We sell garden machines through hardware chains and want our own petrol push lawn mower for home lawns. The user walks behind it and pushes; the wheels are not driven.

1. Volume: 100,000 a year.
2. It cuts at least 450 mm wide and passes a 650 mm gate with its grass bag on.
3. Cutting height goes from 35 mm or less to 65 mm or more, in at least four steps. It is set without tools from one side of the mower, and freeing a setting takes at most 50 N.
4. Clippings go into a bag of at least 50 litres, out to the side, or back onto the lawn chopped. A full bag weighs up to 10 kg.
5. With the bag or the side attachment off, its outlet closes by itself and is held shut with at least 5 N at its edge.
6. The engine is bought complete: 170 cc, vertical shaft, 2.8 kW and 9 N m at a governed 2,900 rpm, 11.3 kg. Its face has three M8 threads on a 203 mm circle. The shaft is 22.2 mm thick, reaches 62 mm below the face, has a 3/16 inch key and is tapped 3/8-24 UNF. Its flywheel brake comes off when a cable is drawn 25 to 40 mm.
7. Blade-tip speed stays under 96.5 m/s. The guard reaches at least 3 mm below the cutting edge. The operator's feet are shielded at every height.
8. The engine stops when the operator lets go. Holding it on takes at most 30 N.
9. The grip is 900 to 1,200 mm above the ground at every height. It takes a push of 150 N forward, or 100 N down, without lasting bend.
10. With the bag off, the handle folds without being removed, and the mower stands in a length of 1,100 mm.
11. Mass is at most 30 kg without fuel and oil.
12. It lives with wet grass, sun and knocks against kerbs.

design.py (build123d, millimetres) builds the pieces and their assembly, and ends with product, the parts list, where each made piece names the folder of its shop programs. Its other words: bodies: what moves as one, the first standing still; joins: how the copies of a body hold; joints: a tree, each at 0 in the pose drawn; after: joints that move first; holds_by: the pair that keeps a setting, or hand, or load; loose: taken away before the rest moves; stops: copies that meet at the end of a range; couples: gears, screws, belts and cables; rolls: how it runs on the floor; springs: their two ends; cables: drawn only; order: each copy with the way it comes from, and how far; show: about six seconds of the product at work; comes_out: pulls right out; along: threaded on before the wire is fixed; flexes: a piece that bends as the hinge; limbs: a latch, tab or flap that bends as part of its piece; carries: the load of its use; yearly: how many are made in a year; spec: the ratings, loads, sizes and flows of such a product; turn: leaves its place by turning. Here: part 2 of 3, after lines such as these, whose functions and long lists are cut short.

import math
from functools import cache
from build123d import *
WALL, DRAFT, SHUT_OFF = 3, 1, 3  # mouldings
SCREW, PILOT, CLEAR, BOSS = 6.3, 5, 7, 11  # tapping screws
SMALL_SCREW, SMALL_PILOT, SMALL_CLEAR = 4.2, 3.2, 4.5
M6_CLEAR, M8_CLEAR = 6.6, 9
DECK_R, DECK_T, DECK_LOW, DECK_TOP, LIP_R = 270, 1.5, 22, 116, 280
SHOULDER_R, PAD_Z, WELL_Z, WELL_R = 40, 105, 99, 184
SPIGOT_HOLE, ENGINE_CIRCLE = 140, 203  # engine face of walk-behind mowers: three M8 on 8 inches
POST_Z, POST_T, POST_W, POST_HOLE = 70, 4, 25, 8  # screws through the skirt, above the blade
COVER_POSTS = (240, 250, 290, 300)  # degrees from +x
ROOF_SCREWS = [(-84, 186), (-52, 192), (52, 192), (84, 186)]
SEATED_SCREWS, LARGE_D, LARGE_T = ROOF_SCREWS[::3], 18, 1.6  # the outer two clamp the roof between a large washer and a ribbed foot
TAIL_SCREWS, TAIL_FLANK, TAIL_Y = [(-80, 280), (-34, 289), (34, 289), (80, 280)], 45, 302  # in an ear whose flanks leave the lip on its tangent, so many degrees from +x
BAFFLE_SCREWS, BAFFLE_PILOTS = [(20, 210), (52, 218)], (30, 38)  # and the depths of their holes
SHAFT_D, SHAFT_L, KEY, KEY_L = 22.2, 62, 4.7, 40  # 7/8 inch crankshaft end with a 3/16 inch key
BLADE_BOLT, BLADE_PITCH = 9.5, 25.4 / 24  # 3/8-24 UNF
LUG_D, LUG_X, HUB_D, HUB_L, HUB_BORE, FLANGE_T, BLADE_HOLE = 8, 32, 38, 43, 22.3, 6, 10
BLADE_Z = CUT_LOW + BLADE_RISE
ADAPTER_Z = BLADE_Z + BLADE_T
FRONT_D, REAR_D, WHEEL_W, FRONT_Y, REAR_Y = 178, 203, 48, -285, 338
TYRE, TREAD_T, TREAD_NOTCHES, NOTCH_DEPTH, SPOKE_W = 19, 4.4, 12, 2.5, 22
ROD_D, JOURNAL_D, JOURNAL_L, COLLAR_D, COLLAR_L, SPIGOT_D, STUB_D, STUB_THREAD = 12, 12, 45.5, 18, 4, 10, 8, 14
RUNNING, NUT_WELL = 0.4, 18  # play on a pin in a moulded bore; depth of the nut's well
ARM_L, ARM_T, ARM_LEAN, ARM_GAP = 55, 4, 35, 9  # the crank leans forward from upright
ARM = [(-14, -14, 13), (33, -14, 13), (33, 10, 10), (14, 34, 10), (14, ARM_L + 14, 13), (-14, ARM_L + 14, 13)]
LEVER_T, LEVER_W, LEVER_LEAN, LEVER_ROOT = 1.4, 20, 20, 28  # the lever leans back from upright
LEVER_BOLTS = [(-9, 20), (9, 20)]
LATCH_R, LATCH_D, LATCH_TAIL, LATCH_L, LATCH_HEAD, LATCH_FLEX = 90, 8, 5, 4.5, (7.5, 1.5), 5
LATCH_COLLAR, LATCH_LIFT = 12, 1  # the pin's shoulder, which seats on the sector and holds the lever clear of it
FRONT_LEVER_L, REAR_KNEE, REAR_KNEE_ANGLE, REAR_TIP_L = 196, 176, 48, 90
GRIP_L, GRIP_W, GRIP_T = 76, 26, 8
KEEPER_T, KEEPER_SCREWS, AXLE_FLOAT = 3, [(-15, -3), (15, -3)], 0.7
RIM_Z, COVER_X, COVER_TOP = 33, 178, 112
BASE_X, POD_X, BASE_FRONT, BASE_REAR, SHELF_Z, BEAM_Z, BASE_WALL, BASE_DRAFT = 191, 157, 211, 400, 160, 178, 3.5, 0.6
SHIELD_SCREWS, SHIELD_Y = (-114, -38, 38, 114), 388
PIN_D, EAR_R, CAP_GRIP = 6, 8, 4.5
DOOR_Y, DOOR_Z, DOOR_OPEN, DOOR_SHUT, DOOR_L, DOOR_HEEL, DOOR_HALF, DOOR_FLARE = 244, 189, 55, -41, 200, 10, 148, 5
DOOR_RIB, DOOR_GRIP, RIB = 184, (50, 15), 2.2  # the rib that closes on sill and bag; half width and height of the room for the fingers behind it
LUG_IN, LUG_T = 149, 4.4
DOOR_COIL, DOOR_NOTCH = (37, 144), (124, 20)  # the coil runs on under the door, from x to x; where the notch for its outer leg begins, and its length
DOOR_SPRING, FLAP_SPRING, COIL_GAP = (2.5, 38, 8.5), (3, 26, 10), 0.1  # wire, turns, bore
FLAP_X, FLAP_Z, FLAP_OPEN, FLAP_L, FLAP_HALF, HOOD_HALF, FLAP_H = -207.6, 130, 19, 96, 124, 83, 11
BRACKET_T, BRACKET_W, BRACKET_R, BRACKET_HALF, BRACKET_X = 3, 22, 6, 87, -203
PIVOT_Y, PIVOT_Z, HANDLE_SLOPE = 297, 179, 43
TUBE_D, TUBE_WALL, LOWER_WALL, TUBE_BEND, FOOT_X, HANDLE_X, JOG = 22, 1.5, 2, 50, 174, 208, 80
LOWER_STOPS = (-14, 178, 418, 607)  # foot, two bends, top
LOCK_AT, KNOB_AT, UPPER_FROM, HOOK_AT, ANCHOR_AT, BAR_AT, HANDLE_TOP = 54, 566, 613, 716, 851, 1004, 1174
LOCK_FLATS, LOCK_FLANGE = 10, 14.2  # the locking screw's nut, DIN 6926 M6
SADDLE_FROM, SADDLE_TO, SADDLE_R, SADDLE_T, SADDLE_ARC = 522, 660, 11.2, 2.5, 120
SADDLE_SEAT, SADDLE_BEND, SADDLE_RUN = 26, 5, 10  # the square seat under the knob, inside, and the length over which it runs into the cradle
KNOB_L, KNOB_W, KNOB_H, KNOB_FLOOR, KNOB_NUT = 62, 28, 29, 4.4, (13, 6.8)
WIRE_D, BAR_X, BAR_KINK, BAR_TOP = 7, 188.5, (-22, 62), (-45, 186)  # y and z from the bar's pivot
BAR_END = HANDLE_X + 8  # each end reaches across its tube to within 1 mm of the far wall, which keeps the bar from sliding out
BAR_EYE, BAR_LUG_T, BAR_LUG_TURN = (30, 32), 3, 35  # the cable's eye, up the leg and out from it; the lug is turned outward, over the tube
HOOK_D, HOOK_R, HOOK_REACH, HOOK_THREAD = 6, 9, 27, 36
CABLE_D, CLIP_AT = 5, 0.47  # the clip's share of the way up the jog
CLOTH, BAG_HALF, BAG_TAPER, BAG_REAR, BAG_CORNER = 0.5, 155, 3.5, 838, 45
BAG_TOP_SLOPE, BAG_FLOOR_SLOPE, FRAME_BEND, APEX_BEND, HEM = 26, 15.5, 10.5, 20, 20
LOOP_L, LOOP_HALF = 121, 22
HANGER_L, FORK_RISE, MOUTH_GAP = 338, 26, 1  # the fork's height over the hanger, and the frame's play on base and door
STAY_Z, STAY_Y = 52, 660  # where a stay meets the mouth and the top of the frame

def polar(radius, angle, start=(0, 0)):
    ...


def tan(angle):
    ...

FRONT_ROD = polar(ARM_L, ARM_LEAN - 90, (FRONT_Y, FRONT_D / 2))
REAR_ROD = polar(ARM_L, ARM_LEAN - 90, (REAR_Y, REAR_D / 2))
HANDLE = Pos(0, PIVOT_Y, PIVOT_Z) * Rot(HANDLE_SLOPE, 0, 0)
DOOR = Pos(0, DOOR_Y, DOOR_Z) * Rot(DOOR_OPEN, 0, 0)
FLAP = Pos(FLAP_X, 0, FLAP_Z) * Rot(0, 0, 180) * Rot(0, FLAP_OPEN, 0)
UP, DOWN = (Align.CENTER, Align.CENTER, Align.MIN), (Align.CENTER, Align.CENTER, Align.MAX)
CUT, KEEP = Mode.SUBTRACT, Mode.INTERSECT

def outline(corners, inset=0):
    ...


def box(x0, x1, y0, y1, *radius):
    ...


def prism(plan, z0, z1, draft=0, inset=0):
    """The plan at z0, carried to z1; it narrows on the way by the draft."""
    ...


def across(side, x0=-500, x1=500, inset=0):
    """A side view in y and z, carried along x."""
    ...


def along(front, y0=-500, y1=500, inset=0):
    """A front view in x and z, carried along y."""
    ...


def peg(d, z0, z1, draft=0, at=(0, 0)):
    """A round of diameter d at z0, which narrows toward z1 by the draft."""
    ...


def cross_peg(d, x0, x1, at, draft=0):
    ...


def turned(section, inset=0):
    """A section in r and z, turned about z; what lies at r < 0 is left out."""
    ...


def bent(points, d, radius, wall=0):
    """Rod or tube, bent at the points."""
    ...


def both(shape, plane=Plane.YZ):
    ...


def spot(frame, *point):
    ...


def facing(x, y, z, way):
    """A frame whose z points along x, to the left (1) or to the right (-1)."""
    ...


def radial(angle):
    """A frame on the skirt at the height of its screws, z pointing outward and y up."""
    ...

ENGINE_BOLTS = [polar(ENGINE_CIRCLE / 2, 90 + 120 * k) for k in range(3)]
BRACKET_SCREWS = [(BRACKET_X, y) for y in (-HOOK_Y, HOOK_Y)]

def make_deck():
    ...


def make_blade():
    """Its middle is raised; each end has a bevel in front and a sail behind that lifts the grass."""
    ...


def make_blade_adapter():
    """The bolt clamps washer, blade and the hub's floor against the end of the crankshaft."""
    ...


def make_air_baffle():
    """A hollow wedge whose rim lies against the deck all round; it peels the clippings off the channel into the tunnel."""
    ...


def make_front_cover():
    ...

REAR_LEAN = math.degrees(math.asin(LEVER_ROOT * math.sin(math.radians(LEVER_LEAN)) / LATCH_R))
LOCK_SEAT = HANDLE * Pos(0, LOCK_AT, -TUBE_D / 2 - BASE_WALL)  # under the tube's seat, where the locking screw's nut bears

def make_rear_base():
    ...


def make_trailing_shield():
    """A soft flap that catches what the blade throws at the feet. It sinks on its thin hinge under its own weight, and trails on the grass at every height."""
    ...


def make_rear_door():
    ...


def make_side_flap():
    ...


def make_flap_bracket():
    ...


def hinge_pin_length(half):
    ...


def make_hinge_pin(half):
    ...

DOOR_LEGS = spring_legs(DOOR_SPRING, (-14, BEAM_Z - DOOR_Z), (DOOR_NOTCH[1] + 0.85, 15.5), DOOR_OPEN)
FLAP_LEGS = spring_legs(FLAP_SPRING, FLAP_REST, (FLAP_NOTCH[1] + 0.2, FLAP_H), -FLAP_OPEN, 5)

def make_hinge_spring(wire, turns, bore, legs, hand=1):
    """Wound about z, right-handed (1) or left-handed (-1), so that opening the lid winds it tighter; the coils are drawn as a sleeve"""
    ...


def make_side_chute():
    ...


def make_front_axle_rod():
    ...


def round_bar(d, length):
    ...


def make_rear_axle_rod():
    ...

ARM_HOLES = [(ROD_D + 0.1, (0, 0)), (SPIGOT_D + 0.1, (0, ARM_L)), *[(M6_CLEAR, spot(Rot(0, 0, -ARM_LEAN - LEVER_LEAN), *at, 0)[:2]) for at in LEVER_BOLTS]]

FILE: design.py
def plate(corners, holes, thickness):
    with BuildPart() as part:
        with BuildSketch():
            add(outline(corners))
            for d, at in holes:
                with Locations(at):
                    Circle(d / 2, mode=CUT)
        extrude(amount=thickness)
    return part.part


def make_axle_arm():
    return plate(ARM, ARM_HOLES, ARM_T)

def stub_section():
    """The collar stands on z = 0; the spigot below it is welded into the arm."""
    seat = COLLAR_L + JOURNAL_L
    return [(0, -ARM_T), (SPIGOT_D / 2, -ARM_T), (SPIGOT_D / 2, 0), (COLLAR_D / 2, 0), (COLLAR_D / 2, COLLAR_L), (JOURNAL_D / 2, COLLAR_L), (JOURNAL_D / 2, seat), (STUB_D / 2, seat), (STUB_D / 2, seat + STUB_THREAD), (0, seat + STUB_THREAD)]


def make_wheel_stub():
    with BuildPart() as stub:
        with BuildSketch(Plane.XZ):
            Polygon(*stub_section(), align=None)
        revolve()
    return stub.part


SEAT_R = (ROD_D + RUNNING) / 2
KEEPER = [(-23, -14, 7), (23, -14, 7), (23, 5, 7), (SEAT_R, 5, 2), (SEAT_R, -SEAT_R, 6), (-SEAT_R, -SEAT_R, 6), (-SEAT_R, 5, 2), (-23, 5, 7)]
KEEPER_HOLES = [(SMALL_CLEAR, at) for at in KEEPER_SCREWS]


def make_axle_keeper():
    return plate(KEEPER, KEEPER_HOLES, KEEPER_T)


def lever_tip(rear):
    """A frame on the lever's tip, y pointing out along it."""
    if not rear:
        return Pos(0, FRONT_LEVER_L)
    return Pos(0, LEVER_ROOT) * Rot(0, 0, LEVER_LEAN) * Pos(0, REAR_KNEE - LEVER_ROOT) * Rot(0, 0, -REAR_KNEE_ANGLE) * Pos(0, REAR_TIP_L)


def lever_outline(rear):
    w, knee = LEVER_W / 2, lever_tip(rear) * Pos(0, -REAR_TIP_L)
    neck = Pos(0, LEVER_ROOT) * Rot(0, 0, LEVER_LEAN * rear)
    sides = [[(side * 18, 11, 6), (side * 18, LEVER_ROOT, 6), (*spot(neck, side * w, 20, 0)[:2], 20)]
             + [(*spot(knee, side * w, side * w * tan(REAR_KNEE_ANGLE / 2), 0)[:2], 10)] * rear + [(*spot(lever_tip(rear), side * w, 0, 0)[:2], 5)] for side in (1, -1)]
    return sides[0] + sides[1][::-1]


def latch_on_lever(rear):
    return polar(LATCH_R, 90 + rear * (LEVER_LEAN - REAR_LEAN))


def lever_holes(rear):
    return [(LATCH_TAIL + 0.1, latch_on_lever(rear)), *[(M6_CLEAR, at) for at in LEVER_BOLTS]]


def make_lever(rear):
    """A leaf spring, drawn about the axle's rod."""
    return plate(lever_outline(rear), lever_holes(rear), LEVER_T)


def make_latch_pin():
    """Its tail is riveted over behind the lever."""
    with BuildPart() as pin:
        Cylinder(LATCH_D / 2, LATCH_LIFT + LATCH_L, align=UP)
        chamfer(pin.edges().sort_by(Axis.Z)[-1], 0.5)
        add([peg(LATCH_COLLAR, 0, LATCH_LIFT), peg(LATCH_TAIL, 0, -LEVER_T), peg(LATCH_HEAD[0], -LEVER_T, -LEVER_T - LATCH_HEAD[1])])
    return pin.part


def grip_insert():
    return prism([(-LEVER_W / 2, -REAR_TIP_L + 6), (LEVER_W / 2, -REAR_TIP_L + 6), (LEVER_W / 2, 0, 5), (-LEVER_W / 2, 0, 5)], -LEVER_T / 2, LEVER_T / 2)


def make_lever_grip():
    with BuildPart() as grip:
        add(prism(box(-GRIP_W / 2, GRIP_W / 2, 3 - GRIP_L, 3, 7), 0, GRIP_T / 2, 3))
        fillet(grip.faces().sort_by(Axis.Z)[-1].edges(), 2)
        mirror(about=Plane.XY)
        add(grip_insert(), mode=CUT)
    return grip.part


WHEEL_SEAT = WHEEL_W / 2 - NUT_WELL
HUB_END = WHEEL_SEAT - JOURNAL_L + 0.5


def wheel_windows(d, inset=0):
    """Three, between the spokes."""
    apex = SPOKE_W / 2 / math.sin(math.radians(60)) + d / 30
    with BuildSketch() as window:
        add(outline([(0, apex, d / 4), polar(2 * d, 30, (0, apex)), polar(2 * d, 150, (0, apex))]))
        Circle(d / 2 - TYRE - 3, mode=KEEP)
        fillet(window.vertices().group_by(Axis.Y)[-1], 10)
    ends = [Pos(Z=z) * window.face().outer_wire().offset_2d(grow) for z, grow in ((-1, inset + 0.1), (WHEEL_W / 2 + 1, inset + 2.5))]
    return [Rot(0, 0, 120 * k) * Solid.make_loft(ends, ruled=True) for k in range(3)]


@cache
def wheel_body(d, inset):
    """The outer side, from the middle of the tread: tyre, dished spokes and hub with the nut's well."""
    r, face, hub = d / 2, WHEEL_W / 2, d / 9
    section = [(-20, -40), (-20, WHEEL_SEAT), (12.5, WHEEL_SEAT), (13, face - 2), (hub, face - 2), (hub + 2, face - 7), (r - TYRE - 1, face - 14), (r - TYRE + 1, face, 2), (r - 0.5, face, 4), (r, 0), (r + 0.8, -40)]
    with BuildPart() as body:
        add(turned(section, inset))
        add(wheel_windows(d, inset), mode=CUT)
        split(bisect_by=Plane.XY.offset(-1 if inset else 0))
    return body.part


def wheel_bore(end):
    """It widens from its middle to each end."""
    return peg(JOURNAL_D + 0.25, (HUB_END + WHEEL_SEAT) / 2, end, -0.55)


def make_wheel(d):
    r, face = d / 2, WHEEL_W / 2
    notch = [(-d / 12, face + 1), (-d / 24, 8, 6), (d / 24, 8, 6), (d / 12, face + 1)]
    notch = along(notch, r - 10, r + 5) - peg(d - 2 * NOTCH_DEPTH + 0.8, 0, face + 2, DRAFT)
    with BuildPart() as wheel:
        add(wheel_body(d, 0))
        add(wheel_body(d, WALL), mode=CUT)
        with BuildPart(mode=CUT):  # a groove along each spoke
            with PolarLocations(0, 3, 30):
                add(prism(box(d / 9 + 6, r - TYRE - 5, -3, 3, 2.5), 5, face, -DRAFT))
            add(wheel_body(d, 1), mode=CUT)
        add(turned([(r - TREAD_T - 0.6, face - 2), (r - 2.5, face - 2), (r - 2, 0), (r, 0), (r - 0.5, -face), (r - TREAD_T - 0.1, -face)]))  # tread
        add(peg(JOURNAL_D + 6.4, HUB_END, WHEEL_SEAT - 1, -0.7))
        rib = along([(8, HUB_END + 6), (11, HUB_END + 6), (34, 0), (r - 3, 0), (r - 3, face), (8, face)]) & prism(box(0, r, -1.3, 1.3), face, HUB_END, 0.5)
        with BuildPart():
            with PolarLocations(0, 3, 30):
                add(rib)
            add([wheel_body(d, 1), peg(d - 2 * TYRE, HUB_END, 0)], mode=KEEP)
        with PolarLocations(0, TREAD_NOTCHES):
            add([notch, Rot(0, 0, 180 / TREAD_NOTCHES) * notch.mirror(Plane.XY)], mode=CUT)
        add([wheel_bore(end) for end in (HUB_END, WHEEL_SEAT)], mode=CUT)
    return wheel.part


# Handle

def lower_points(side):
    foot, first, second, top = LOWER_STOPS
    return [(side * FOOT_X, foot, 0), (side * FOOT_X, first, 0), (side * HANDLE_X, second, JOG), (side * HANDLE_X, top, JOG)]


def cross_hole(d, at, way, through):
    return Solid.make_cylinder(d / 2, TUBE_D * (1 + through), Plane(at, z_dir=way).offset(-TUBE_D * through))


def lower_holes(side):
    """Size, point on the centre line, direction, right through: for the pivot pin, the locking screw and the knob's bolt."""
    return [(PIN_D + 0.2, (side * FOOT_X, 0, 0), (1, 0, 0), True), (M6_CLEAR, (side * FOOT_X, LOCK_AT, 0), (0, 0, 1), True), (8.5, (side * HANDLE_X, KNOB_AT, JOG), (1, 0, 0), True)]


def make_lower_handle(side):
    with BuildPart() as tube:
        add(bent(lower_points(side), TUBE_D, TUBE_BEND, LOWER_WALL))
        add([cross_hole(*hole) for hole in lower_holes(side)], mode=CUT)
    return tube.part


UPPER_POINTS = [(-HANDLE_X, UPPER_FROM, JOG), (-HANDLE_X, HANDLE_TOP, JOG), (HANDLE_X, HANDLE_TOP, JOG), (HANDLE_X, UPPER_FROM, JOG)]
# For the rope hook, the cable anchor and the control bar; the last is a spare
UPPER_HOLES = [(d, (side * HANDLE_X, y, JOG), (-side, 0, 0), through) for d, side, y, through in (
    (M6_CLEAR, -1, HOOK_AT, True), (M6_CLEAR, 1, ANCHOR_AT, True), (WIRE_D + 0.5, -1, BAR_AT, False), (WIRE_D + 0.5, 1, BAR_AT, False), (5, 1, BAR_AT + 46, False))]


def make_upper_handle():
    with BuildPart() as tube:
        add(bent(UPPER_POINTS, TUBE_D, TUBE_BEND, TUBE_WALL))
        add([cross_hole(*hole) for hole in UPPER_HOLES], mode=CUT)
    return tube.part

def saddle_form(grow):
    """All that lies under the saddle's skin: a round cradle that opens out into a flat seat round the bolt."""
    top, half, bend, ends = SADDLE_R + grow, SADDLE_SEAT / 2 + grow, SADDLE_BEND + grow, (0, 25, 70, 110, 155, 180)
    cradle = Wire([*[CenterArc((0, 0), top, a, b - a) for a, b in zip(ends, ends[1:])], Line((-top, 0), (top, 0))])
    seat = outline([(half, 0), (half, top, bend), (-half, top, bend), (-half, 0)]).wire()
    near, far = SADDLE_SEAT / 2, SADDLE_SEAT / 2 + SADDLE_RUN
    rows = [(SADDLE_FROM - KNOB_AT - 10, cradle), (-far, cradle), (-near, seat), (near, seat), (far, cradle), (SADDLE_TO - KNOB_AT + 10, cradle)]
    return Solid.make_loft([Plane.XZ.offset(-y) * section for y, section in rows], ruled=True)


def make_handle_saddle():
    outer, inner = saddle_form(SADDLE_T), saddle_form(0)
    with BuildPart() as saddle:
        with BuildSketch(Plane.XZ.offset(KNOB_AT - SADDLE_FROM)):
            Polygon((0, 0), polar(40, 90 - SADDLE_ARC / 2), polar(40, 90 + SADDLE_ARC / 2), align=None)
        extrude(amount=SADDLE_FROM - SADDLE_TO)
        add(outer, mode=KEEP)
        add(inner, mode=CUT)
        add(peg(M8_CLEAR, 0, 20), mode=CUT)
    return saddle.part


@cache
def knob_body(inset):
    plan = [(-5, -KNOB_L / 2, 4.5), (5, -KNOB_L / 2, 4.5), (KNOB_W / 2 + 2, 0, 30), (5, KNOB_L / 2, 4.5), (-5, KNOB_L / 2, 4.5), (-KNOB_W / 2 - 2, 0, 30)]
    side = [(-KNOB_L / 2 - 6, -10), (KNOB_L / 2 + 6, -10), (KNOB_L / 2 - 6, KNOB_H, 22), (6 - KNOB_L / 2, KNOB_H, 22)]
    return prism(plan, 2 - bool(inset), 35, 2, inset) & across(side, inset=inset)


def knob_well():
    """The room of the nut, which is moulded in under a lip, and a well for the bolt's end."""
    lip = KNOB_FLOOR + KNOB_NUT[1]
    return [Pos(Z=KNOB_FLOOR) * hexagon(*KNOB_NUT), peg(10, lip, lip + 2), peg(15.4, lip + 2, KNOB_H + 2, -DRAFT)]


def make_knob():
    with BuildPart() as knob:
        add(knob_body(0))
        add(knob_body(2), mode=CUT)
        add(peg(19, 0, KNOB_H, -DRAFT) & (knob_body(1) + peg(22, 0, 2)))
        add([*knob_well(), peg(8.5, 0, KNOB_FLOOR)], mode=CUT)
    return knob.part


WIRE_R = WIRE_D / 2
BAR_POINTS = [(-BAR_END, 0, 0), (-BAR_X, 0, 0), (-BAR_X + 4, *BAR_KINK), (-BAR_X + 4, *BAR_TOP)]
BAR_POINTS += [(-x, y, z) for x, y, z in BAR_POINTS[::-1]]
BAR_RADII = [10.5, 28, 28, 28, 28, 10.5]
BAR_LEG = Vector(BAR_POINTS[-3]) - Vector(BAR_POINTS[-2])
BAR_LUG = Plane(BAR_POINTS[-2], x_dir=BAR_LEG, z_dir=Vector(0, 1, 0).cross(BAR_LEG)).location * Rot(BAR_LUG_TURN, 0, 0) * Pos(Z=-BAR_LUG_T / 2)
LUG_PLAN = [(20, WIRE_R, 1.5), (40, WIRE_R, 1.5), (37, BAR_EYE[1] + 7, 5), (25, BAR_EYE[1] + 7, 5), (0.6, 24, 2.5)]
LUG_HOLES = [(4, BAR_EYE)]


def make_control_bar():
    return bent(BAR_POINTS, WIRE_D, BAR_RADII)


def make_cable_lug():
    return plate(LUG_PLAN, LUG_HOLES, BAR_LUG_T)


HOOK_TIP = (-HOOK_REACH + 7, 2 * HOOK_R + 1)
HOOK_POINTS = [(x, 0, z) for x, z in ((TUBE_D / 2 + 6.5, 0), (-HOOK_REACH - HOOK_R, 0), (-HOOK_REACH - HOOK_R, HOOK_TIP[1]), HOOK_TIP, polar(9.5, -70, HOOK_TIP))]


def make_rope_hook():
    """Its tip turns down, so that the taut rope stays in"""
    return bent(HOOK_POINTS, HOOK_D, HOOK_R)


CLIP_REACH = TUBE_D / 2 + 9


def make_cable_clip():
    """Two open rings: one snaps on the tube, the other takes the cable."""
    with BuildPart() as clip:
        with BuildSketch() as half:
            Circle(TUBE_D / 2 + 2.5)
            Polygon((0, 0), polar(30, 125), polar(30, 235), align=None, mode=CUT)
            with Locations((CLIP_REACH, 0)):
                Circle(CABLE_D / 2 + 2)
            with Locations((TUBE_D / 2 + 4, 0)):
                Rectangle(6, 3)
            Circle(TUBE_D / 2 - 0.02, mode=CUT)
            with Locations((CLIP_REACH, 0)):
                Circle(CABLE_D / 2, mode=CUT)
                Polygon((0, 0), polar(10, -42), polar(10, 42), align=None, mode=CUT)
        extrude(half.sketch, 5, both=True)
    return clip.part


# Grass bag: a wire frame in five panels of cloth. Seam allowances are left off

BAG_HEAD = polar(-WIRE_R - CLOTH, DOOR_OPEN + 90, polar(DOOR_RIB, DOOR_OPEN, (DOOR_Y, DOOR_Z)))  # the door rests on this bar
BAG_FOOT = (BASE_REAR + WIRE_R + CLOTH - 0.05, RIM_Z + 5)  # this one leans on the base's back
BAG_KNEE = (BAG_FOOT[0], BAG_FOOT[1] + 19.5)
# From the knee the frame follows the base's sloping face up to the hinge, and from there the door's rim; the hanger lies in that crook
CROOK, CROOK_SINE = (DOOR_OPEN + DOOR_SHUT) / 2, math.sin(math.radians(DOOR_OPEN - DOOR_SHUT) / 2)
BAG_APEX = polar((WIRE_R + MOUTH_GAP) / CROOK_SINE, CROOK, (DOOR_Y, DOOR_Z))
HANGER = polar(APEX_BEND / CROOK_SINE - APEX_BEND + WIRE_D + 0.05, CROOK, BAG_APEX)


def bag_half(y):
    return BAG_HALF + (y - BAG_FOOT[0]) * tan(BAG_TAPER)


def wire_x(y):
    return bag_half(y) - CLOTH - WIRE_R


def top_z(y):
    return BAG_HEAD[1] + (y - BAG_HEAD[0]) * tan(BAG_TOP_SLOPE)


FRAME_REAR = BAG_REAR - CLOTH - WIRE_R
FRAME_SIDE = [(wire_x(y), y, z) for y, z in (BAG_FOOT, BAG_KNEE, BAG_APEX, BAG_HEAD, (FRAME_REAR, top_z(FRAME_REAR)))]
FRAME_POINTS = [(0.2, *BAG_FOOT), *FRAME_SIDE, *[(-x, y, z) for x, y, z in FRAME_SIDE[::-1]], (-0.2, *BAG_FOOT)]
FRAME_RADII = [FRAME_BEND, FRAME_BEND, APEX_BEND, FRAME_BEND, BAG_CORNER]
FRAME_RADII += FRAME_RADII[::-1]


def make_bag_frame():
    """Its two ends are butt welded in the lower bar; they are drawn apart"""
    return bent(FRAME_POINTS, WIRE_D, FRAME_RADII)


LOOP_POINTS = [(LOOP_HALF, *polar(length, HANDLE_SLOPE)) for length in (WIRE_R + 0.05, LOOP_L)]
LOOP_POINTS += [(-x, y, z) for x, y, z in LOOP_POINTS[::-1]]
LOOP_BEND, HEAD_BAR_L = LOOP_HALF - 1, round(2 * (wire_x(BAG_HEAD[0]) - WIRE_R) - 0.25, 1)


def make_bag_handle():
    return bent(LOOP_POINTS, WIRE_D, LOOP_BEND)


def make_bag_bar():
    """The top of the mouth, which carries the handle."""
    return round_bar(WIRE_D, HEAD_BAR_L)


def make_bag_hanger():
    return round_bar(WIRE_D, HANGER_L)


STAY_ENDS = [Vector(wire_x(y) - WIRE_D - 0.05, y, z) for y, z in ((BAG_FOOT[0], STAY_Z), (STAY_Y, top_z(STAY_Y)))]
STAY_L = round((STAY_ENDS[1] - STAY_ENDS[0]).length)
STAYS = [Plane((low + high) / 2, z_dir=high - low).location for side in (-1, 1) for low, high in [[Vector(side * end.X, end.Y, end.Z) for end in STAY_ENDS]]]


def make_bag_stay():
    """Carries the top of the frame when the bag is full."""
    return round_bar(WIRE_D, STAY_L)


BAG_TOP = Pos(0, *BAG_HEAD) * Rot(BAG_TOP_SLOPE, 0, 0) * Pos(Z=WIRE_R)
BAG_FLOOR = Pos(0, *BAG_FOOT) * Rot(BAG_FLOOR_SLOPE, 0, 0) * Pos(Z=-WIRE_R)
BAG_MOUTH = [spot(BAG_FLOOR, 0, 0, 0)[1:], BAG_KNEE, (*BAG_APEX, APEX_BEND), spot(BAG_TOP, 0, 0, 0)[1:]]
BAG_PLAN = [(-bag_half(200), 200), (bag_half(200), 200), (bag_half(BAG_REAR), BAG_REAR, BAG_CORNER), (-bag_half(BAG_REAR), BAG_REAR, BAG_CORNER)]


BACK_HALF = bag_half(BAG_REAR) - BAG_CORNER * tan(45 + BAG_TAPER / 2)  # to where the corner begins
BAG_SEAM = polar(BAG_CORNER - CLOTH / 2, -BAG_TAPER, (BACK_HALF, BAG_REAR - BAG_CORNER))
BAG_SIDES = [Pos(side * BAG_SEAM[0], BAG_SEAM[1]) * Rot(0, 0, -side * BAG_TAPER) * Plane.YZ.offset(-CLOTH / 2).location for side in (-1, 1)]


def seam_heights(y):
    """Of the floor and of the top."""
    return [z0 + (y - y0) * tan(slope) for (y0, z0), slope in ((BAG_MOUTH[0], BAG_FLOOR_SLOPE), (BAG_MOUTH[-1], BAG_TOP_SLOPE))]


def on_side(y, *rest):
    return (y - BAG_SEAM[1]) / math.cos(math.radians(BAG_TAPER)), *rest


BAG_SIDE = [(0, z) for z in seam_heights(BAG_SEAM[1])[::-1]] + [on_side(*corner) for corner in BAG_MOUTH]
SIDE_HOLES = [(WIRE_D + 1, on_side(*HANGER))]


def make_bag_side():
    return plate(BAG_SIDE, SIDE_HOLES, CLOTH)


def make_bag_back():
    y = BAG_SEAM[1] - 20
    with BuildPart() as back:
        add(prism(BAG_PLAN, 0, 700))
        add(prism(BAG_PLAN, 0, 700, inset=CLOTH), mode=CUT)
        add(across([(y, z) for z in seam_heights(y)] + [(900, z) for z in seam_heights(900)[::-1]]), mode=KEEP)
        add([place * prism(box(-50, 0, 0, 700), -5, 5) for place in BAG_SIDES], mode=CUT)
    return back.part


def bag_panel(frame, slope):
    """The outline of the top or the floor, in its own plane."""
    front, rear = bag_half(frame.position.Y), (BAG_REAR - frame.position.Y) / math.cos(math.radians(slope))
    return [(-front, 0), (front, 0), (bag_half(BAG_REAR), rear, BAG_CORNER), (-bag_half(BAG_REAR), rear, BAG_CORNER)]


HEM_HALF, TOP_SLIT = 138, (LOOP_HALF - 4, LOOP_HALF + 4, 25)  # each leg of the handle fills a slit: x from, x to, length


def hem(x0, x1):
    """The cloth's front edge, folded round a bar of the frame that lies under it."""
    with BuildPart() as part:
        add([cross_peg(WIRE_D + 2 * CLOTH, x0, x1, (0, -WIRE_R)) & across(box(-10, 0, -10, 10)), across(box(0, HEM, -WIRE_D - CLOTH, -WIRE_D), x0, x1)])
        add(cross_peg(WIRE_D, x0, x1, (0, -WIRE_R)), mode=CUT)
    return part.part


def make_bag_top():
    inner, outer, length = TOP_SLIT
    with BuildPart() as top:
        extrude(outline(bag_panel(BAG_TOP, BAG_TOP_SLOPE)), CLOTH)
        add([hem(-inner, inner), *both(hem(outer, HEM_HALF))])
        add(both(prism(box(inner, outer, -10, length, 3), 0, CLOTH)), mode=CUT)
    return top.part


def make_bag_floor():
    with BuildPart() as floor:
        extrude(outline(bag_panel(BAG_FLOOR, BAG_FLOOR_SLOPE)), -CLOTH)
        add(hem(-HEM_HALF, HEM_HALF).mirror(Plane.XY))
    return floor.part


# The engine, bought complete; drawn where it stands, its inside left out

CASE_TOP, SHROUD_TOP, SHROUD_CROWN, GRILLE_R, GRILLE_Z = 236, 348, 450, 92, 353
SHROUD_PLAN = [(-112, 104, 26), (-112, -40, 120), (-76, -186, 40), (-58, -209, 10), (58, -209, 10), (76, -186, 40), (112, -40, 120), (112, 104, 26)]
HEAD_Y, HEAD_Z, FILLER, STARTER = -198, 200, (132, 78), (-38, 100, 340)
SHAFT_STEP = ADAPTER_Z + HUB_L + 1
BRAKE, BRAKE_Z, BRAKE_ARM, BRAKE_SWING = (60, 100), 222, 50, 42  # its cable comes in from the left, clear of the door's swing
BRAKE_SPRING, BRAKE_SHEATH = (BRAKE[0] - 60, BRAKE[1] + 40), (BRAKE[0] + 56, BRAKE[1] + 42)
DIPSTICK = Plane((-93, -14, 157), z_dir=(-40, 58, 100), x_dir=(0, 100, -58))


def make_engine_block():
    with BuildPart() as block:
        add([peg(232, PAD_Z, PAD_Z + 13), peg(200, PAD_Z + 13, 148, 8), peg(SPIGOT_HOLE - 20, PAD_Z, PAD_Z - 8)])  # sump
        add([peg(24, PAD_Z, PAD_Z + 32, at=at) for at in ENGINE_BOLTS])
        add([prism(box(-88, 88, -82, 92, 46), 148, 156), prism(box(-82, 82, -76, 86, 42), 156, CASE_TOP)])  # crankcase
        add([peg(14, 140, 166, at=polar(92, 26 + 360 / 7 * k)) for k in range(7)])
        add([prism(box(-86, 86, y, y + 4), 156, CASE_TOP) for y in (-44, -18, 8, 34)])
        add(prism(box(-40, 46, HEAD_Y, -70, 10), 158, CASE_TOP))  # cylinder and head
        add([prism(box(-54, 60, y, y + 3), 148, CASE_TOP) for y in range(HEAD_Y, -80, 9)])
        add([cross_peg(30, 40, 120, (-150, 214)), peg(38, 180, 209, at=(128, -142))])  # carburettor and its bowl
        add(DIPSTICK * peg(24, -10, 62))
        add(prism(box(-10, 124, 80, 160, 8), BRAKE_Z - 8, BRAKE_Z - 2))  # brake bracket with its pivot, posts and stop
        add([peg(d, BRAKE_Z - 2, BRAKE_Z + 7, at=at) for d, at in ((8, BRAKE), (6, BRAKE_SPRING), (10, BRAKE_SHEATH), (6, (BRAKE[0] - 11, BRAKE[1] + 26)))])
        add([peg(25.1, 90, 190), *[peg(8, PAD_Z, PAD_Z + 28, at=at) for at in ENGINE_BOLTS]], mode=CUT)
    return block.part


def make_crankshaft():
    with BuildPart() as shaft:
        add([peg(25, SHAFT_STEP, 190), peg(SHAFT_D - 0.04, PAD_Z - SHAFT_L, SHAFT_STEP)])
        add([peg(BLADE_BOLT, 0, PAD_Z - SHAFT_L + 32), prism(box(SHAFT_D / 2 - KEY / 2, 20, -KEY / 2, KEY / 2), SHAFT_STEP - KEY_L - 1, SHAFT_STEP - 1)], mode=CUT)
    return shaft.part


def crown(drop):
    return Pos(Z=SHROUD_TOP - drop - SHROUD_CROWN) * Rot(90, 0, 0) * Solid.make_sphere(SHROUD_CROWN)


def make_engine_shroud():
    with BuildPart() as shroud:
        add(prism(SHROUD_PLAN, CASE_TOP, 360))
        add(crown(3), mode=KEEP)
        chamfer(shroud.faces().filter_by(GeomType.SPHERE)[0].edges(), 6)
        add(prism([(-92, -20), (-44, -201, 8), (44, -201, 8), (92, -20)], 270, 360) & crown(0))  # spine
        add(prism([(-50, -138, 4), (-33, -191, 4), (33, -191, 4), (50, -138, 4)], 270, 360) - crown(1.5), mode=CUT)  # seat of the label
        add([peg(16, 318, 350, at=(x, -126)) for x in (-41, 41)], mode=CUT)  # wells of the screws
        add([peg(10, 318, 322, at=(x, -126)) for x in (-41, 41)])
        add(peg(2 * GRILLE_R + 20, 325, GRILLE_Z - 5, 12))
        add(across([(-38, 298), (-120, 268, 80), (-186, 262, 8), (-186, 288, 8), (-80, 308), (-78, 290)]) - prism(SHROUD_PLAN, 240, 320, inset=4), mode=CUT)  # scoops
        add(along([(-62, 230), (-48, 262, 8), (48, 262, 8), (62, 230)], -220, HEAD_Y), mode=CUT)
        add(Plane(STARTER, z_dir=(-0.3, 1, 0.3)) * peg(20, -20, 4))  # the rope's eye
    return shroud.part


def make_engine_grille():
    with BuildPart() as grille:
        with BuildSketch(Plane.XY.offset(GRILLE_Z - 5)):
            for r in range(GRILLE_R, 20, -8):
                Circle(r)
                Circle(r - 4, mode=CUT)
            with PolarLocations(GRILLE_R / 2, 12):
                Rectangle(GRILLE_R - 2, 3)
            Ellipse(35, 14)
        extrude(amount=5)
    return grille.part


def make_fuel_tank():
    with BuildPart() as tank:
        add(prism([(112, -30, 6), (158, -22, 20), (166, 136, 30), (-60, 146, 20), (-60, 104), (112, 104)], CASE_TOP + 4, 304))
        fillet(tank.faces().sort_by(Axis.Z)[-1].edges().filter_by(lambda e: e.center().X > 125 or e.center().Y > 125), 5)
        add(peg(40, 300, 328, at=FILLER))
    return tank.part


def make_fuel_cap():
    with BuildPart() as cap:
        Cylinder(29, 38, align=UP)
        fillet(cap.edges().sort_by(Axis.Z)[-1], 5)
        with PolarLocations(34, 10):
            Cylinder(7.5, 38, align=UP, mode=CUT)
    return cap.part


def make_air_cleaner():
    with BuildPart() as cleaner:
        add(prism([(90, -176, 6), (170, -176, 8), (170, -58, 8), (118, -58, 6)], 272, 298, 3))  # lid
        chamfer(cleaner.faces().sort_by(Axis.Z)[-1].edges(), 4)
        add(prism([(90, -176, 6), (170, -176, 8), (170, -58, 8), (118, -58, 6)], 270, 272, inset=1.5))
        add(prism([(90, -176, 6), (170, -176, 8), (170, -58, 8), (118, -58, 6)], 209, 270))
        add([prism(box(112, 160, -181, -174, 2), 258, 268), prism(box(128, 160, -179, -172, 2), 272, 282)])  # catch
        add(cross_peg(30, 40, 120, (-150, 214)), mode=CUT)
    return cleaner.part


def make_valve_cover():
    """Drawn on the head's face, z pointing forward."""
    with BuildPart() as cover:
        add([prism(box(-48, 48, -47, 47, 14), 0, 5), prism([(-26, -44, 8), (26, -44, 8), (44, -26, 8), (44, 26, 8), (26, 44, 8), (-26, 44, 8), (-44, 26, 8), (-44, -26, 8)], 5, 42, 4)])
        chamfer(cover.faces().sort_by(Axis.Z)[-1].edges(), 4)
        add(prism([(-35, -20), (35, -6), (35, 18), (-35, 18)], 42, 45, 20))
        with BuildSketch(Plane.XY.offset(5)), GridLocations(79, 77, 2, 2):
            RegularPolygon(4, 6, major_radius=False)
        extrude(amount=7)
    return cover.part


def make_muffler():
    """In its slotted guard."""
    with BuildPart() as muffler:
        add(prism(box(-120, -54, -197, -94), 148, CASE_TOP))
        fillet(muffler.edges().filter_by(lambda e: e.center().X < -60), 9)
        with BuildSketch(Plane.YZ.offset(-120)), Locations((-146, 192)):
            with GridLocations(11, 24, 8, 3):
                SlotOverall(19, 5, rotation=90)
        extrude(amount=4, mode=CUT)
        with BuildSketch(Plane.XZ.offset(197)), Locations((-86, 192)):
            with GridLocations(26, 10, 2, 7):
                SlotOverall(20, 4.5)
        extrude(amount=-4, mode=CUT)
        add(cross_peg(24, -126, -114, (-150, 196)))  # outlet
        add(cross_peg(19, -126, -100, (-150, 196)), mode=CUT)
    return muffler.part


def make_plug_cap():
    return bent([(-50, HEAD_Y, 216), (-50, HEAD_Y - 22, 216), (-50, HEAD_Y - 22, 252)], 16, 10)


def make_dipstick():
    with BuildPart() as stick:
        add([peg(32, 62, 80), peg(22, 80, 92), peg(12, 92, 104)])
        with Locations(Location((0, 0, 120), (90, 0, 0))):
            Torus(17, 3.5)
    return stick.part


def make_starter_grip():
    """Its neck stands on z = 0, and a short nose lies in the hook."""
    with BuildPart() as grip:
        add(prism(box(-33, 33, -10, 10, 6), 34, 54))
        fillet(grip.faces().filter_by(Axis.Z).edges(), 4)
        add([peg(20, 0, 5), peg(15, 5, 35, -3), peg(11, 0, -9)])
    return grip.part


def make_brake_lever():
    with BuildPart() as lever:
        add(prism(box(-9, BRAKE_ARM + 6, -8, 8, 6), -2, 3))
        add(peg(8.1, -2, 3), mode=CUT)
    return lever.part


def make_brake_spring():
    length = BRAKE[0] - 8 - BRAKE_SPRING[0] - 3
    return peg(9, 0, length) - peg(5, 0, length)


# Standard parts. A screw bears on z = 0 with its shank downward; nuts and washers stand on z = 0.

def hexagon(flats, height):
    with BuildPart() as part:
        with BuildSketch():
            RegularPolygon(flats / 2, 6, major_radius=False)
        extrude(amount=height)
        Cone(flats / 2 + 1.7 * height, flats / 2, height, align=UP, mode=KEEP)
    return part.part


def make_tapping_screw(d, length):
    head, tip = 0.83 * d, 0.8 * d
    with BuildPart() as screw:
        Cylinder(0.95 * d, head, align=UP)
        fillet(screw.edges().sort_by(Axis.Z)[-1], 0.45 * d)
        add([peg(d, 0, tip - length), peg(d, tip - length, -length, 26)])
        with Locations((0, 0, head)), PolarLocations(0, 2, angular_range=180):
            Box(d, d / 5, d / 2, align=DOWN, mode=CUT)
    return screw.part


def make_button_screw(length):
    """ISO 7380 M6"""
    with BuildPart() as screw:
        Cylinder(5.25, 3.3, align=UP)
        fillet(screw.edges().sort_by(Axis.Z)[-1], 2.8)
        add(peg(6, 0, -length))
        with BuildSketch(Plane.XY.offset(3.3)):
            RegularPolygon(2, 6, major_radius=False)
        extrude(amount=-2, mode=CUT)
    return screw.part


def make_bolt(d, length, flats, head, flange=0):
    with BuildPart() as bolt:
        add([hexagon(flats, head), peg(d, 0, -length)])
        if flange:
            add([peg(flange, 0, 1.2), peg(flange, 1.2, 2.3, 66)])
    return bolt.part


def make_nut(d, flats, height, collar=0):
    with BuildPart() as nut:
        add(hexagon(flats, height))
        if collar:
            add(peg(0.94 * flats, height, height + collar, 20))
        add(peg(d, 0, 20), mode=CUT)
    return nut.part


def make_lock_nut():
    """DIN 6926 M6"""
    with BuildPart() as nut:
        add([hexagon(LOCK_FLATS, 5.7), peg(LOCK_FLANGE, 0, 1.1), peg(LOCK_FLANGE, 1.1, 2, 66), peg(9.4, 5.7, 7.3, 20)])
        add(peg(6, 0, 20), mode=CUT)
    return nut.part


def make_cap_nut():
    with BuildPart() as nut:
        add([hexagon(10, 4.8), peg(9.5, 4.8, 12)])
        fillet(nut.edges().sort_by(Axis.Z)[-1], 4.5)
        add(peg(6, 0, 8), mode=CUT)
    return nut.part


def make_washer(bore, d, thickness):
    return peg(d, 0, thickness) - peg(bore, 0, thickness)


def make_saddle_bolt():
    """M8 x 50; its head is curved to a 22 mm tube that lies along y."""
    with BuildPart() as bolt:
        tube = Plane.XZ * peg(TUBE_D, -11, 11, at=(0, -TUBE_D / 2))
        add(Plane.XZ * peg(TUBE_D + 7, -11, 11, at=(0, -TUBE_D / 2)) & prism(box(-7, 7, -11, 11, 5), -4, 5))
        add(tube, mode=CUT)
        add(peg(8, 1, -50))
    return bolt.part


PIVOT_L, PIVOT_HOLE = 35, 31.8


def make_clevis_pin():
    return peg(10, 0, 2) + peg(PIN_D, 0, -PIVOT_L) - cross_peg(1.6, -5, 5, (0, -PIVOT_HOLE))


def make_split_pin():
    """Along x, with its legs bent round the pin."""
    with BuildPart() as pin:
        add([cross_peg(1.35, -4, 3.5, (0, 0)), prism(box(-6.2, -3.1, -1.35, 1.35, 1), -0.6, 0.6)])
        add(Rot(0, 0, -90) * Solid.make_torus(PIN_D / 2 + 0.46, 0.45, major_angle=180))
    return pin.part

def make_axle_cap():
    """A spring washer, whose rim bites into the pin, under a thin dome."""
    return turned([(PIN_D / 2 - 0.15, 0), (7.5, 0), (7.5, 7, 4.5), (0, 7), (0, 6.6), (7.1, 6.6, 4.1), (7.1, 0.4), (PIN_D / 2 - 0.15, 0.4)])


def make_tube_plug():
    """Its ribs are drawn pressed flat"""
    return peg(TUBE_D, 0, 2.5, 20) + peg(TUBE_D - 2 * LOWER_WALL + 0.04, 0, -14)


def make_key():
    return prism(box(0, KEY, -KEY / 2, KEY / 2), 0, KEY_L)


ANCHOR_T, ANCHOR_X, ANCHOR_Z = 7, -12, 6  # and the place of the cable in it


def make_cable_anchor():
    """The sheath's end fitting: a saddle on the tube, which lies along y below z = 0."""
    with BuildPart() as anchor:
        add([prism(box(-10, 10, -17, 17, 4), -4, ANCHOR_T), Plane.XZ * peg(10, -18, 22, at=(ANCHOR_X, ANCHOR_Z))])
        add([Plane.XZ * peg(TUBE_D, -30, 30, at=(0, -TUBE_D / 2)), peg(M6_CLEAR, -5, 10)], mode=CUT)
    return anchor.part


# Places

AXLES = [(FRONT_ROD, COVER_X + ARM_GAP, (FRONT_Y, FRONT_D / 2)), (REAR_ROD, BASE_X + ARM_GAP, (REAR_Y, REAR_D / 2))]
ARMS = [Pos(x, *rod) * Rot(ARM_LEAN, 0, 0) * Plane.YZ.location for rod, half, _ in AXLES for x in (-half - ARM_T, half)]
STUBS = [facing(side * (half + ARM_T), *hub, side) for _, half, hub in AXLES for side in (-1, 1)]
LEVERS = [Pos(-half - ARM_T - LEVER_T, *rod) * Rot(-LEVER_LEAN, 0, 0) * Plane.YZ.location for rod, half, _ in AXLES]
WHEEL_AT = COLLAR_L + 0.25 - HUB_END
KEEPERS = [Pos(side * (x - (rod[1] - RIM_Z + 1) * tan(draft)), *rod) * Rot(0, 0, 90 + 90 * side) * Rot(0, draft, 0) * Plane.YZ.location
           for rod, x, draft in ((FRONT_ROD, COVER_X - WALL, DRAFT), (REAR_ROD, BASE_X - BASE_WALL, BASE_DRAFT)) for side in (-1, 1)]
FLIP = Rot(180, 0, 0)
DOOR_COILS = [Pos(side * sum(DOOR_COIL) / 2, DOOR_Y, DOOR_Z) * Plane.YZ.location for side in (-1, 1)]
FLAP_COIL = Plane((FLAP_X, 0, FLAP_Z), x_dir=(-1, 0, 0), z_dir=(0, 1, 0)).location
DOOR_PIN, FLAP_PIN = facing(0, DOOR_Y, DOOR_Z, 1), Pos(FLAP_X, 0, FLAP_Z) * Rot(-90, 0, 0)
PIVOTS = [facing(side * (BASE_X - (PIVOT_Z - RIM_Z - 5) * tan(BASE_DRAFT)), PIVOT_Y, PIVOT_Z, side) for side in (-1, 1)]
LOCKS = [HANDLE * Pos(side * FOOT_X, LOCK_AT, 0) for side in (-1, 1)]
JOINTS = [HANDLE * facing(side * HANDLE_X, KNOB_AT, JOG, side) for side in (-1, 1)]
HOOK = HANDLE * Pos(-HANDLE_X, HOOK_AT, JOG)
GRIP = HOOK * Pos(-HOOK_REACH, HOOK_D / 2, HOOK_R + 0.5) * Rot(-90, 0, 0) * Rot(0, 0, -62)
ANCHOR = HANDLE * facing(HANDLE_X - TUBE_D / 2, ANCHOR_AT, JOG, -1)
BAR = Pos(spot(HANDLE, 0, BAR_AT, JOG))
JOG_FOOT, JOG_HEAD = [Vector(spot(HANDLE, *point)) for point in lower_points(1)[1:3]]
CLIP = Plane(JOG_FOOT + (JOG_HEAD - JOG_FOOT) * CLIP_AT, z_dir=JOG_HEAD - JOG_FOOT, x_dir=(JOG_HEAD - JOG_FOOT).cross(Vector(-1, -1, 0))).location
LEVER_EYE = (BRAKE[0], BRAKE[1] + BRAKE_ARM, BRAKE_Z + 4)

if __name__ == "__main__":
    arm, stub, keeper, latch_pin, grip = make_axle_arm(), make_wheel_stub(), make_axle_keeper(), make_latch_pin(), make_lever_grip()
    front_wheel, rear_wheel, saddle, knob = make_wheel(FRONT_D), make_wheel(REAR_D), make_handle_saddle(), make_knob()
    lock_nut, axle_cap, screw, keeper_screw = make_lock_nut(), make_axle_cap(), make_tapping_screw(SCREW, 19), make_tapping_screw(SMALL_SCREW, 14)
    engine_bolt, (short_screw, cover_screw, long_screw) = make_bolt(8, 25, 13, 8.1, 18), map(make_button_screw, (14, 16, 35))
    locknut, wheel_nut, knob_nut, cap_nut, large_washer = make_nut(6, 10, 5.2, 1.8), make_nut(8, 13, 6.8, 2.4), make_nut(8, *KNOB_NUT), make_cap_nut(), make_washer(6.4, LARGE_D, LARGE_T)
    washer, clevis_pin, split_pin, plug, saddle_bolt = make_washer(8.4, 24, 2), make_clevis_pin(), make_split_pin(), make_tube_plug(), make_saddle_bolt()
    bag_side, bag_stay, door_half = make_bag_side(), make_bag_stay(), LUG_IN + LUG_T
    assembly = Compound(children=[
        Location() * make_deck(),  # Deck-1
        Location() * make_front_cover(),  # Front cover-1
        Location() * make_rear_base(),  # Rear base-1
        Location() * make_air_baffle(),  # Air baffle-1
        Pos(0, SHIELD_Y, RIM_Z) * make_trailing_shield(),  # Trailing shield-1
        *[radial(angle) * Pos(Z=-DECK_T - 0.05) * FLIP * cover_screw for angle in COVER_POSTS],  # Cover screw
        *[radial(angle) * Pos(Z=POST_T + 0.08) * large_washer for angle in COVER_POSTS],  # Large washer
        *[radial(angle) * Pos(Z=POST_T + 1.68) * locknut for angle in COVER_POSTS],  # Locknut
        *[Pos(*at, DECK_TOP - DECK_T - LARGE_T * (at in SEATED_SCREWS)) * FLIP * screw for at in ROOF_SCREWS],  # Screw
        *[Pos(*at, DECK_LOW) * FLIP * screw for at in TAIL_SCREWS],  # Screw
        *[Pos(x, SHIELD_Y, RIM_Z - WALL) * FLIP * large_washer for x in SHIELD_SCREWS],  # Large washer
        *[Pos(*at, DECK_TOP - DECK_T) * FLIP * large_washer for at in SEATED_SCREWS],  # Large washer
        *[Pos(x, SHIELD_Y, RIM_Z - WALL - LARGE_T) * FLIP * screw for x in SHIELD_SCREWS],  # Screw
        *[Pos(*at, DECK_TOP) * screw for at in BAFFLE_SCREWS],  # Screw
        *[place * Pos(*at, KEEPER_T) * keeper_screw for place in KEEPERS for at in KEEPER_SCREWS],  # Keeper screw
        Location() * make_engine_block(),  # Engine block-1
        Location() * make_crankshaft(),  # Crankshaft-1
        Location() * make_engine_shroud(),  # Engine shroud-1
        Location() * make_engine_grille(),  # Engine grille-1
        Location() * make_fuel_tank(),  # Fuel tank-1
        Pos(*FILLER, 328) * make_fuel_cap(),  # Fuel cap-1
        Location() * make_air_cleaner(),  # Air cleaner-1
        Pos(8, HEAD_Y, HEAD_Z + 8) * Rot(90, 0, 0) * make_valve_cover(),  # Valve cover-1
        Location() * make_muffler(),  # Muffler-1
        Location() * make_plug_cap(),  # Plug cap-1
        DIPSTICK.location * make_dipstick(),  # Dipstick-1
        Pos(*BRAKE, BRAKE_Z) * Rot(0, 0, 90) * make_brake_lever(),  # Brake lever-1
        facing(BRAKE_SPRING[0] + 3, BRAKE_SPRING[1], BRAKE_Z + 3, 1) * make_brake_spring(),  # Brake spring-1
        GRIP * make_starter_grip(),  # Starter grip-1
        *[Pos(*at, PAD_Z - DECK_T) * FLIP * engine_bolt for at in ENGINE_BOLTS],  # Engine bolt with thread lock
        Pos(SHAFT_D / 2 - KEY / 2, 0, SHAFT_STEP - KEY_L - 1) * make_key(),  # Key-1
        Pos(Z=ADAPTER_Z) * make_blade_adapter(),  # Blade adapter-1
        Pos(Z=BLADE_Z) * make_blade(),  # Blade-1
        Pos(Z=BLADE_Z - 3) * make_washer(BLADE_HOLE, 45, 3),  # Blade washer-1
        Pos(Z=BLADE_Z - 3) * FLIP * make_bolt(BLADE_BOLT, 32, 14.3, 6),  # Blade bolt-1
        Pos(0, *FRONT_ROD) * make_front_axle_rod(),  # Front axle rod-1
        facing(0, *REAR_ROD, 1) * make_rear_axle_rod(),  # Rear axle rod-1
        *[place * arm for place in ARMS],  # Axle arm
        *[place * stub for place in STUBS],  # Wheel stub
        *[place * keeper for place in KEEPERS],  # Axle keeper
        LEVERS[0] * make_lever(False),  # Front lever-1
        LEVERS[1] * make_lever(True),  # Rear lever-1
        *[place * Pos(*latch_on_lever(rear), LEVER_T) * latch_pin for rear, place in enumerate(LEVERS)],  # Latch pin
        *[place * lever_tip(rear) * Pos(Z=LEVER_T / 2) * grip for rear, place in enumerate(LEVERS)],  # Lever grip
        *[place * Pos(at) * FLIP * short_screw for place in LEVERS for at in LEVER_BOLTS],  # Lever screw
        *[place * Pos(*at, LEVER_T + ARM_T) * locknut for place in LEVERS for at in LEVER_BOLTS],  # Lever nut
        *[place * Pos(Z=WHEEL_AT) * Rot(0, 0, turn) * front_wheel for place, turn in zip(STUBS[:2], (30, 90))],  # Front wheel
        *[place * Pos(Z=WHEEL_AT) * Rot(0, 0, turn) * rear_wheel for place, turn in zip(STUBS[2:], (30, 90))],  # Rear wheel
        *[place * Pos(Z=COLLAR_L + JOURNAL_L) * washer for place in STUBS],  # Wheel washer
        *[place * Pos(Z=COLLAR_L + JOURNAL_L + 2) * wheel_nut for place in STUBS],  # Wheel nut
        DOOR * make_rear_door(),  # Rear door-1
        DOOR_PIN * Pos(Z=-hinge_pin_length(door_half) / 2) * make_hinge_pin(door_half),  # Door pin-1
        DOOR_COILS[0] * make_hinge_spring(*DOOR_SPRING, DOOR_LEGS, -1),  # Mirrored door spring-1
        DOOR_COILS[1] * make_hinge_spring(*DOOR_SPRING, DOOR_LEGS),  # Door spring-1
        Pos(BRACKET_X, 0, DECK_TOP) * make_flap_bracket(),  # Flap bracket-1
        *[Pos(*at, DECK_TOP + BRACKET_T) * short_screw for at in BRACKET_SCREWS],  # Bracket screw
        *[Pos(*at, DECK_TOP - DECK_T) * FLIP * locknut for at in BRACKET_SCREWS],  # Bracket nut
        FLAP * make_side_flap(),  # Side flap-1
        FLAP_PIN * Pos(Z=-hinge_pin_length(BRACKET_HALF) / 2) * make_hinge_pin(BRACKET_HALF),  # Flap pin-1
        FLAP_COIL * make_hinge_spring(*FLAP_SPRING, FLAP_LEGS),  # Flap spring-1
        *[place * end * Pos(Z=half + 0.3) * axle_cap for place, half in ((DOOR_PIN, door_half), (FLAP_PIN, BRACKET_HALF)) for end in (FLIP, Location())],  # Pin cap
        Location() * make_side_chute(),  # Side chute-1
        HANDLE * make_lower_handle(-1),  # Right lower handle-1
        HANDLE * make_lower_handle(1),  # Left lower handle-1
        *[HANDLE * Pos(lower_points(side)[-1]) * Rot(-90, 0, 0) * plug for side in (-1, 1)],  # Tube plug
        *[place * clevis_pin for place in PIVOTS],  # Pivot pin
        *[place * Pos(Z=-PIVOT_HOLE) * split_pin for place in PIVOTS],  # Split pin
        *[place * Pos(Z=TUBE_D / 2) * long_screw for place in LOCKS],  # Handle screw
        *[LOCK_SEAT * Pos(side * FOOT_X, 0, -0.1) * FLIP * lock_nut for side in (-1, 1)],  # Handle nut
        HANDLE * make_upper_handle(),  # Upper handle-1
        *[place * Pos(Z=TUBE_D / 2 - SADDLE_R) * saddle for place in JOINTS],  # Handle saddle
        *[place * Pos(Z=-TUBE_D / 2) * FLIP * saddle_bolt for place in JOINTS],  # Saddle bolt
        *[place * Pos(Z=TUBE_D / 2 + SADDLE_T) * knob for place in JOINTS],  # Knob
        *[place * Pos(Z=TUBE_D / 2 + SADDLE_T + KNOB_FLOOR) * knob_nut for place in JOINTS],  # Knob nut
        BAR * make_control_bar(),  # Control bar-1
        BAR * BAR_LUG * make_cable_lug(),  # Cable lug-1
        HOOK * make_rope_hook(),  # Rope hook-1
        HOOK * facing(-TUBE_D / 2, 0, 0, -1) * make_nut(6, 10, 5.2),  # Nut-1
        HOOK * facing(TUBE_D / 2, 0, 0, 1) * cap_nut,  # Cap nut with thread lock-1
        ANCHOR * make_cable_anchor(),  # Cable anchor-1
        ANCHOR * Pos(Z=-TUBE_D) * FLIP * long_screw,  # Handle screw-3
        ANCHOR * Pos(Z=ANCHOR_T) * cap_nut,  # Cap nut with thread lock-2
        CLIP * make_cable_clip(),  # Cable clip-1
        Location() * make_bag_frame(),  # Bag frame-1
        Pos(0, *BAG_HEAD) * make_bag_handle(),  # Bag handle-1
        facing(0, *BAG_HEAD, 1) * make_bag_bar(),  # Bag bar-1
        facing(0, *HANGER, 1) * make_bag_hanger(),  # Bag hanger-1
        *[place * bag_stay for place in STAYS],  # Bag stay
        *[place * bag_side for place in BAG_SIDES],  # Bag side
        Location() * make_bag_back(),  # Bag back-1
        BAG_TOP * make_bag_top(),  # Bag top-1
        BAG_FLOOR * make_bag_floor(),  # Bag floor-1
    ])


def copies(name, *numbers):
    return [f"{name}-{n}" for n in numbers]


def made(material, finish, *names, **more):
    return {name: {"folder": name.lower().replace(" ", "_"), "material": material, "finish": finish, **more} for name in names}


def thread(male, d, pitch, start, end):
    return {"male": male, "d": d, "pitch": pitch, "from": start, "to": end}


def engine(material, finish, grams, **more):
    return {"bought": "vertical-shaft petrol engine 170 cc, 2.8 kW at 2900 rpm, with recoil starter and flywheel brake", "material": material, "finish": finish, "grams": grams, **more}


def bought(name, material, finish, grams, **more):
    return {"bought": name, "material": material, "finish": finish, "grams": grams, **more}


def put(*names, way=(0, 0, 1), travel=60, **more):
    return {"put": [copy for name in names for copy in ([name] if isinstance(name, str) else name)], "from": way, "travel": travel, **more}


def heading(frame, *direction):
    return tuple(Vector(spot(frame, *direction)) - frame.position)


def axle_copies(rear):
    pair = (1 + 2 * rear, 2 + 2 * rear)
    return [f"{ENDS[rear]} axle rod-1", f"{ENDS[rear]} lever-1", f"Latch pin-{1 + rear}", f"Lever grip-{1 + rear}"] + [copy for name in ("Axle arm", "Wheel stub", "Lever screw", "Lever nut", "Wheel washer", "Wheel nut") for copy in copies(name, *pair)]


def axle_steps(rear):
    (rod, lever, pin, grip), (right, left), end = axle_copies(rear)[:4], (1 + 2 * rear, 2 + 2 * rear), ENDS[rear].lower()
    return [{"group": end + " axle", "steps": [put(rod), put(f"Axle arm-{right}", way=RIGHT), put(f"Axle arm-{left}", way=LEFT), put(f"Wheel stub-{right}", way=RIGHT), put(f"Wheel stub-{left}", way=LEFT)]},
            put(f"@{end} axle", way=BELOW, travel=120), put(copies("Axle keeper", right, left), way=BELOW),
            *[put(copies("Keeper screw", 2 * k - 1, 2 * k), way=heading(KEEPERS[k - 1], 0, 0, 1), travel=20) for k in (right, left)],
            {"group": end + " lever", "steps": [put(lever), put(pin, way=LEFT), put(grip, way=heading(LEVERS[rear] * lever_tip(rear), 0, 1, 0), travel=90)]},
            put(f"Lever nut-{right}", way=FRONT, travel=80), put(f"Lever nut-{left}", way=BACK, travel=80), put(f"@{end} lever", way=RIGHT), put(copies("Lever screw", right, left), way=RIGHT)]


def nut_steps(k, *path):
    return [{"put": [f"{name}-{k}"], "path": path} for name in ("Large washer", "Locknut")]


def wheel_steps(k):
    return [put(name, way=LEFT if k % 2 else RIGHT, travel=80) for name in (WHEELS[k][1], f"Wheel washer-{k + 1}", f"Wheel nut-{k + 1}")]


ENDS, SIDES = ("Front", "Rear"), ("right", "left")
LEFT, RIGHT, FRONT, BACK, BELOW = (1, 0, 0), (-1, 0, 0), (0, -1, 0), (0, 1, 0), (0, 0, -1)
UP_TUBE, OFF_TUBE = heading(HANDLE, 0, 1, 0), heading(HANDLE, 0, 0, 1)
ENGINE = [f"{name}-1" for name in ("Engine block", "Crankshaft", "Engine shroud", "Engine grille", "Fuel tank", "Fuel cap", "Air cleaner", "Valve cover", "Muffler", "Plug cap", "Dipstick", "Brake lever", "Brake spring")]
BAG = [f"Bag {name}-1" for name in ("frame", "bar", "handle", "hanger", "stay", "side", "back", "top", "floor")] + ["Bag stay-2", "Bag side-2"]
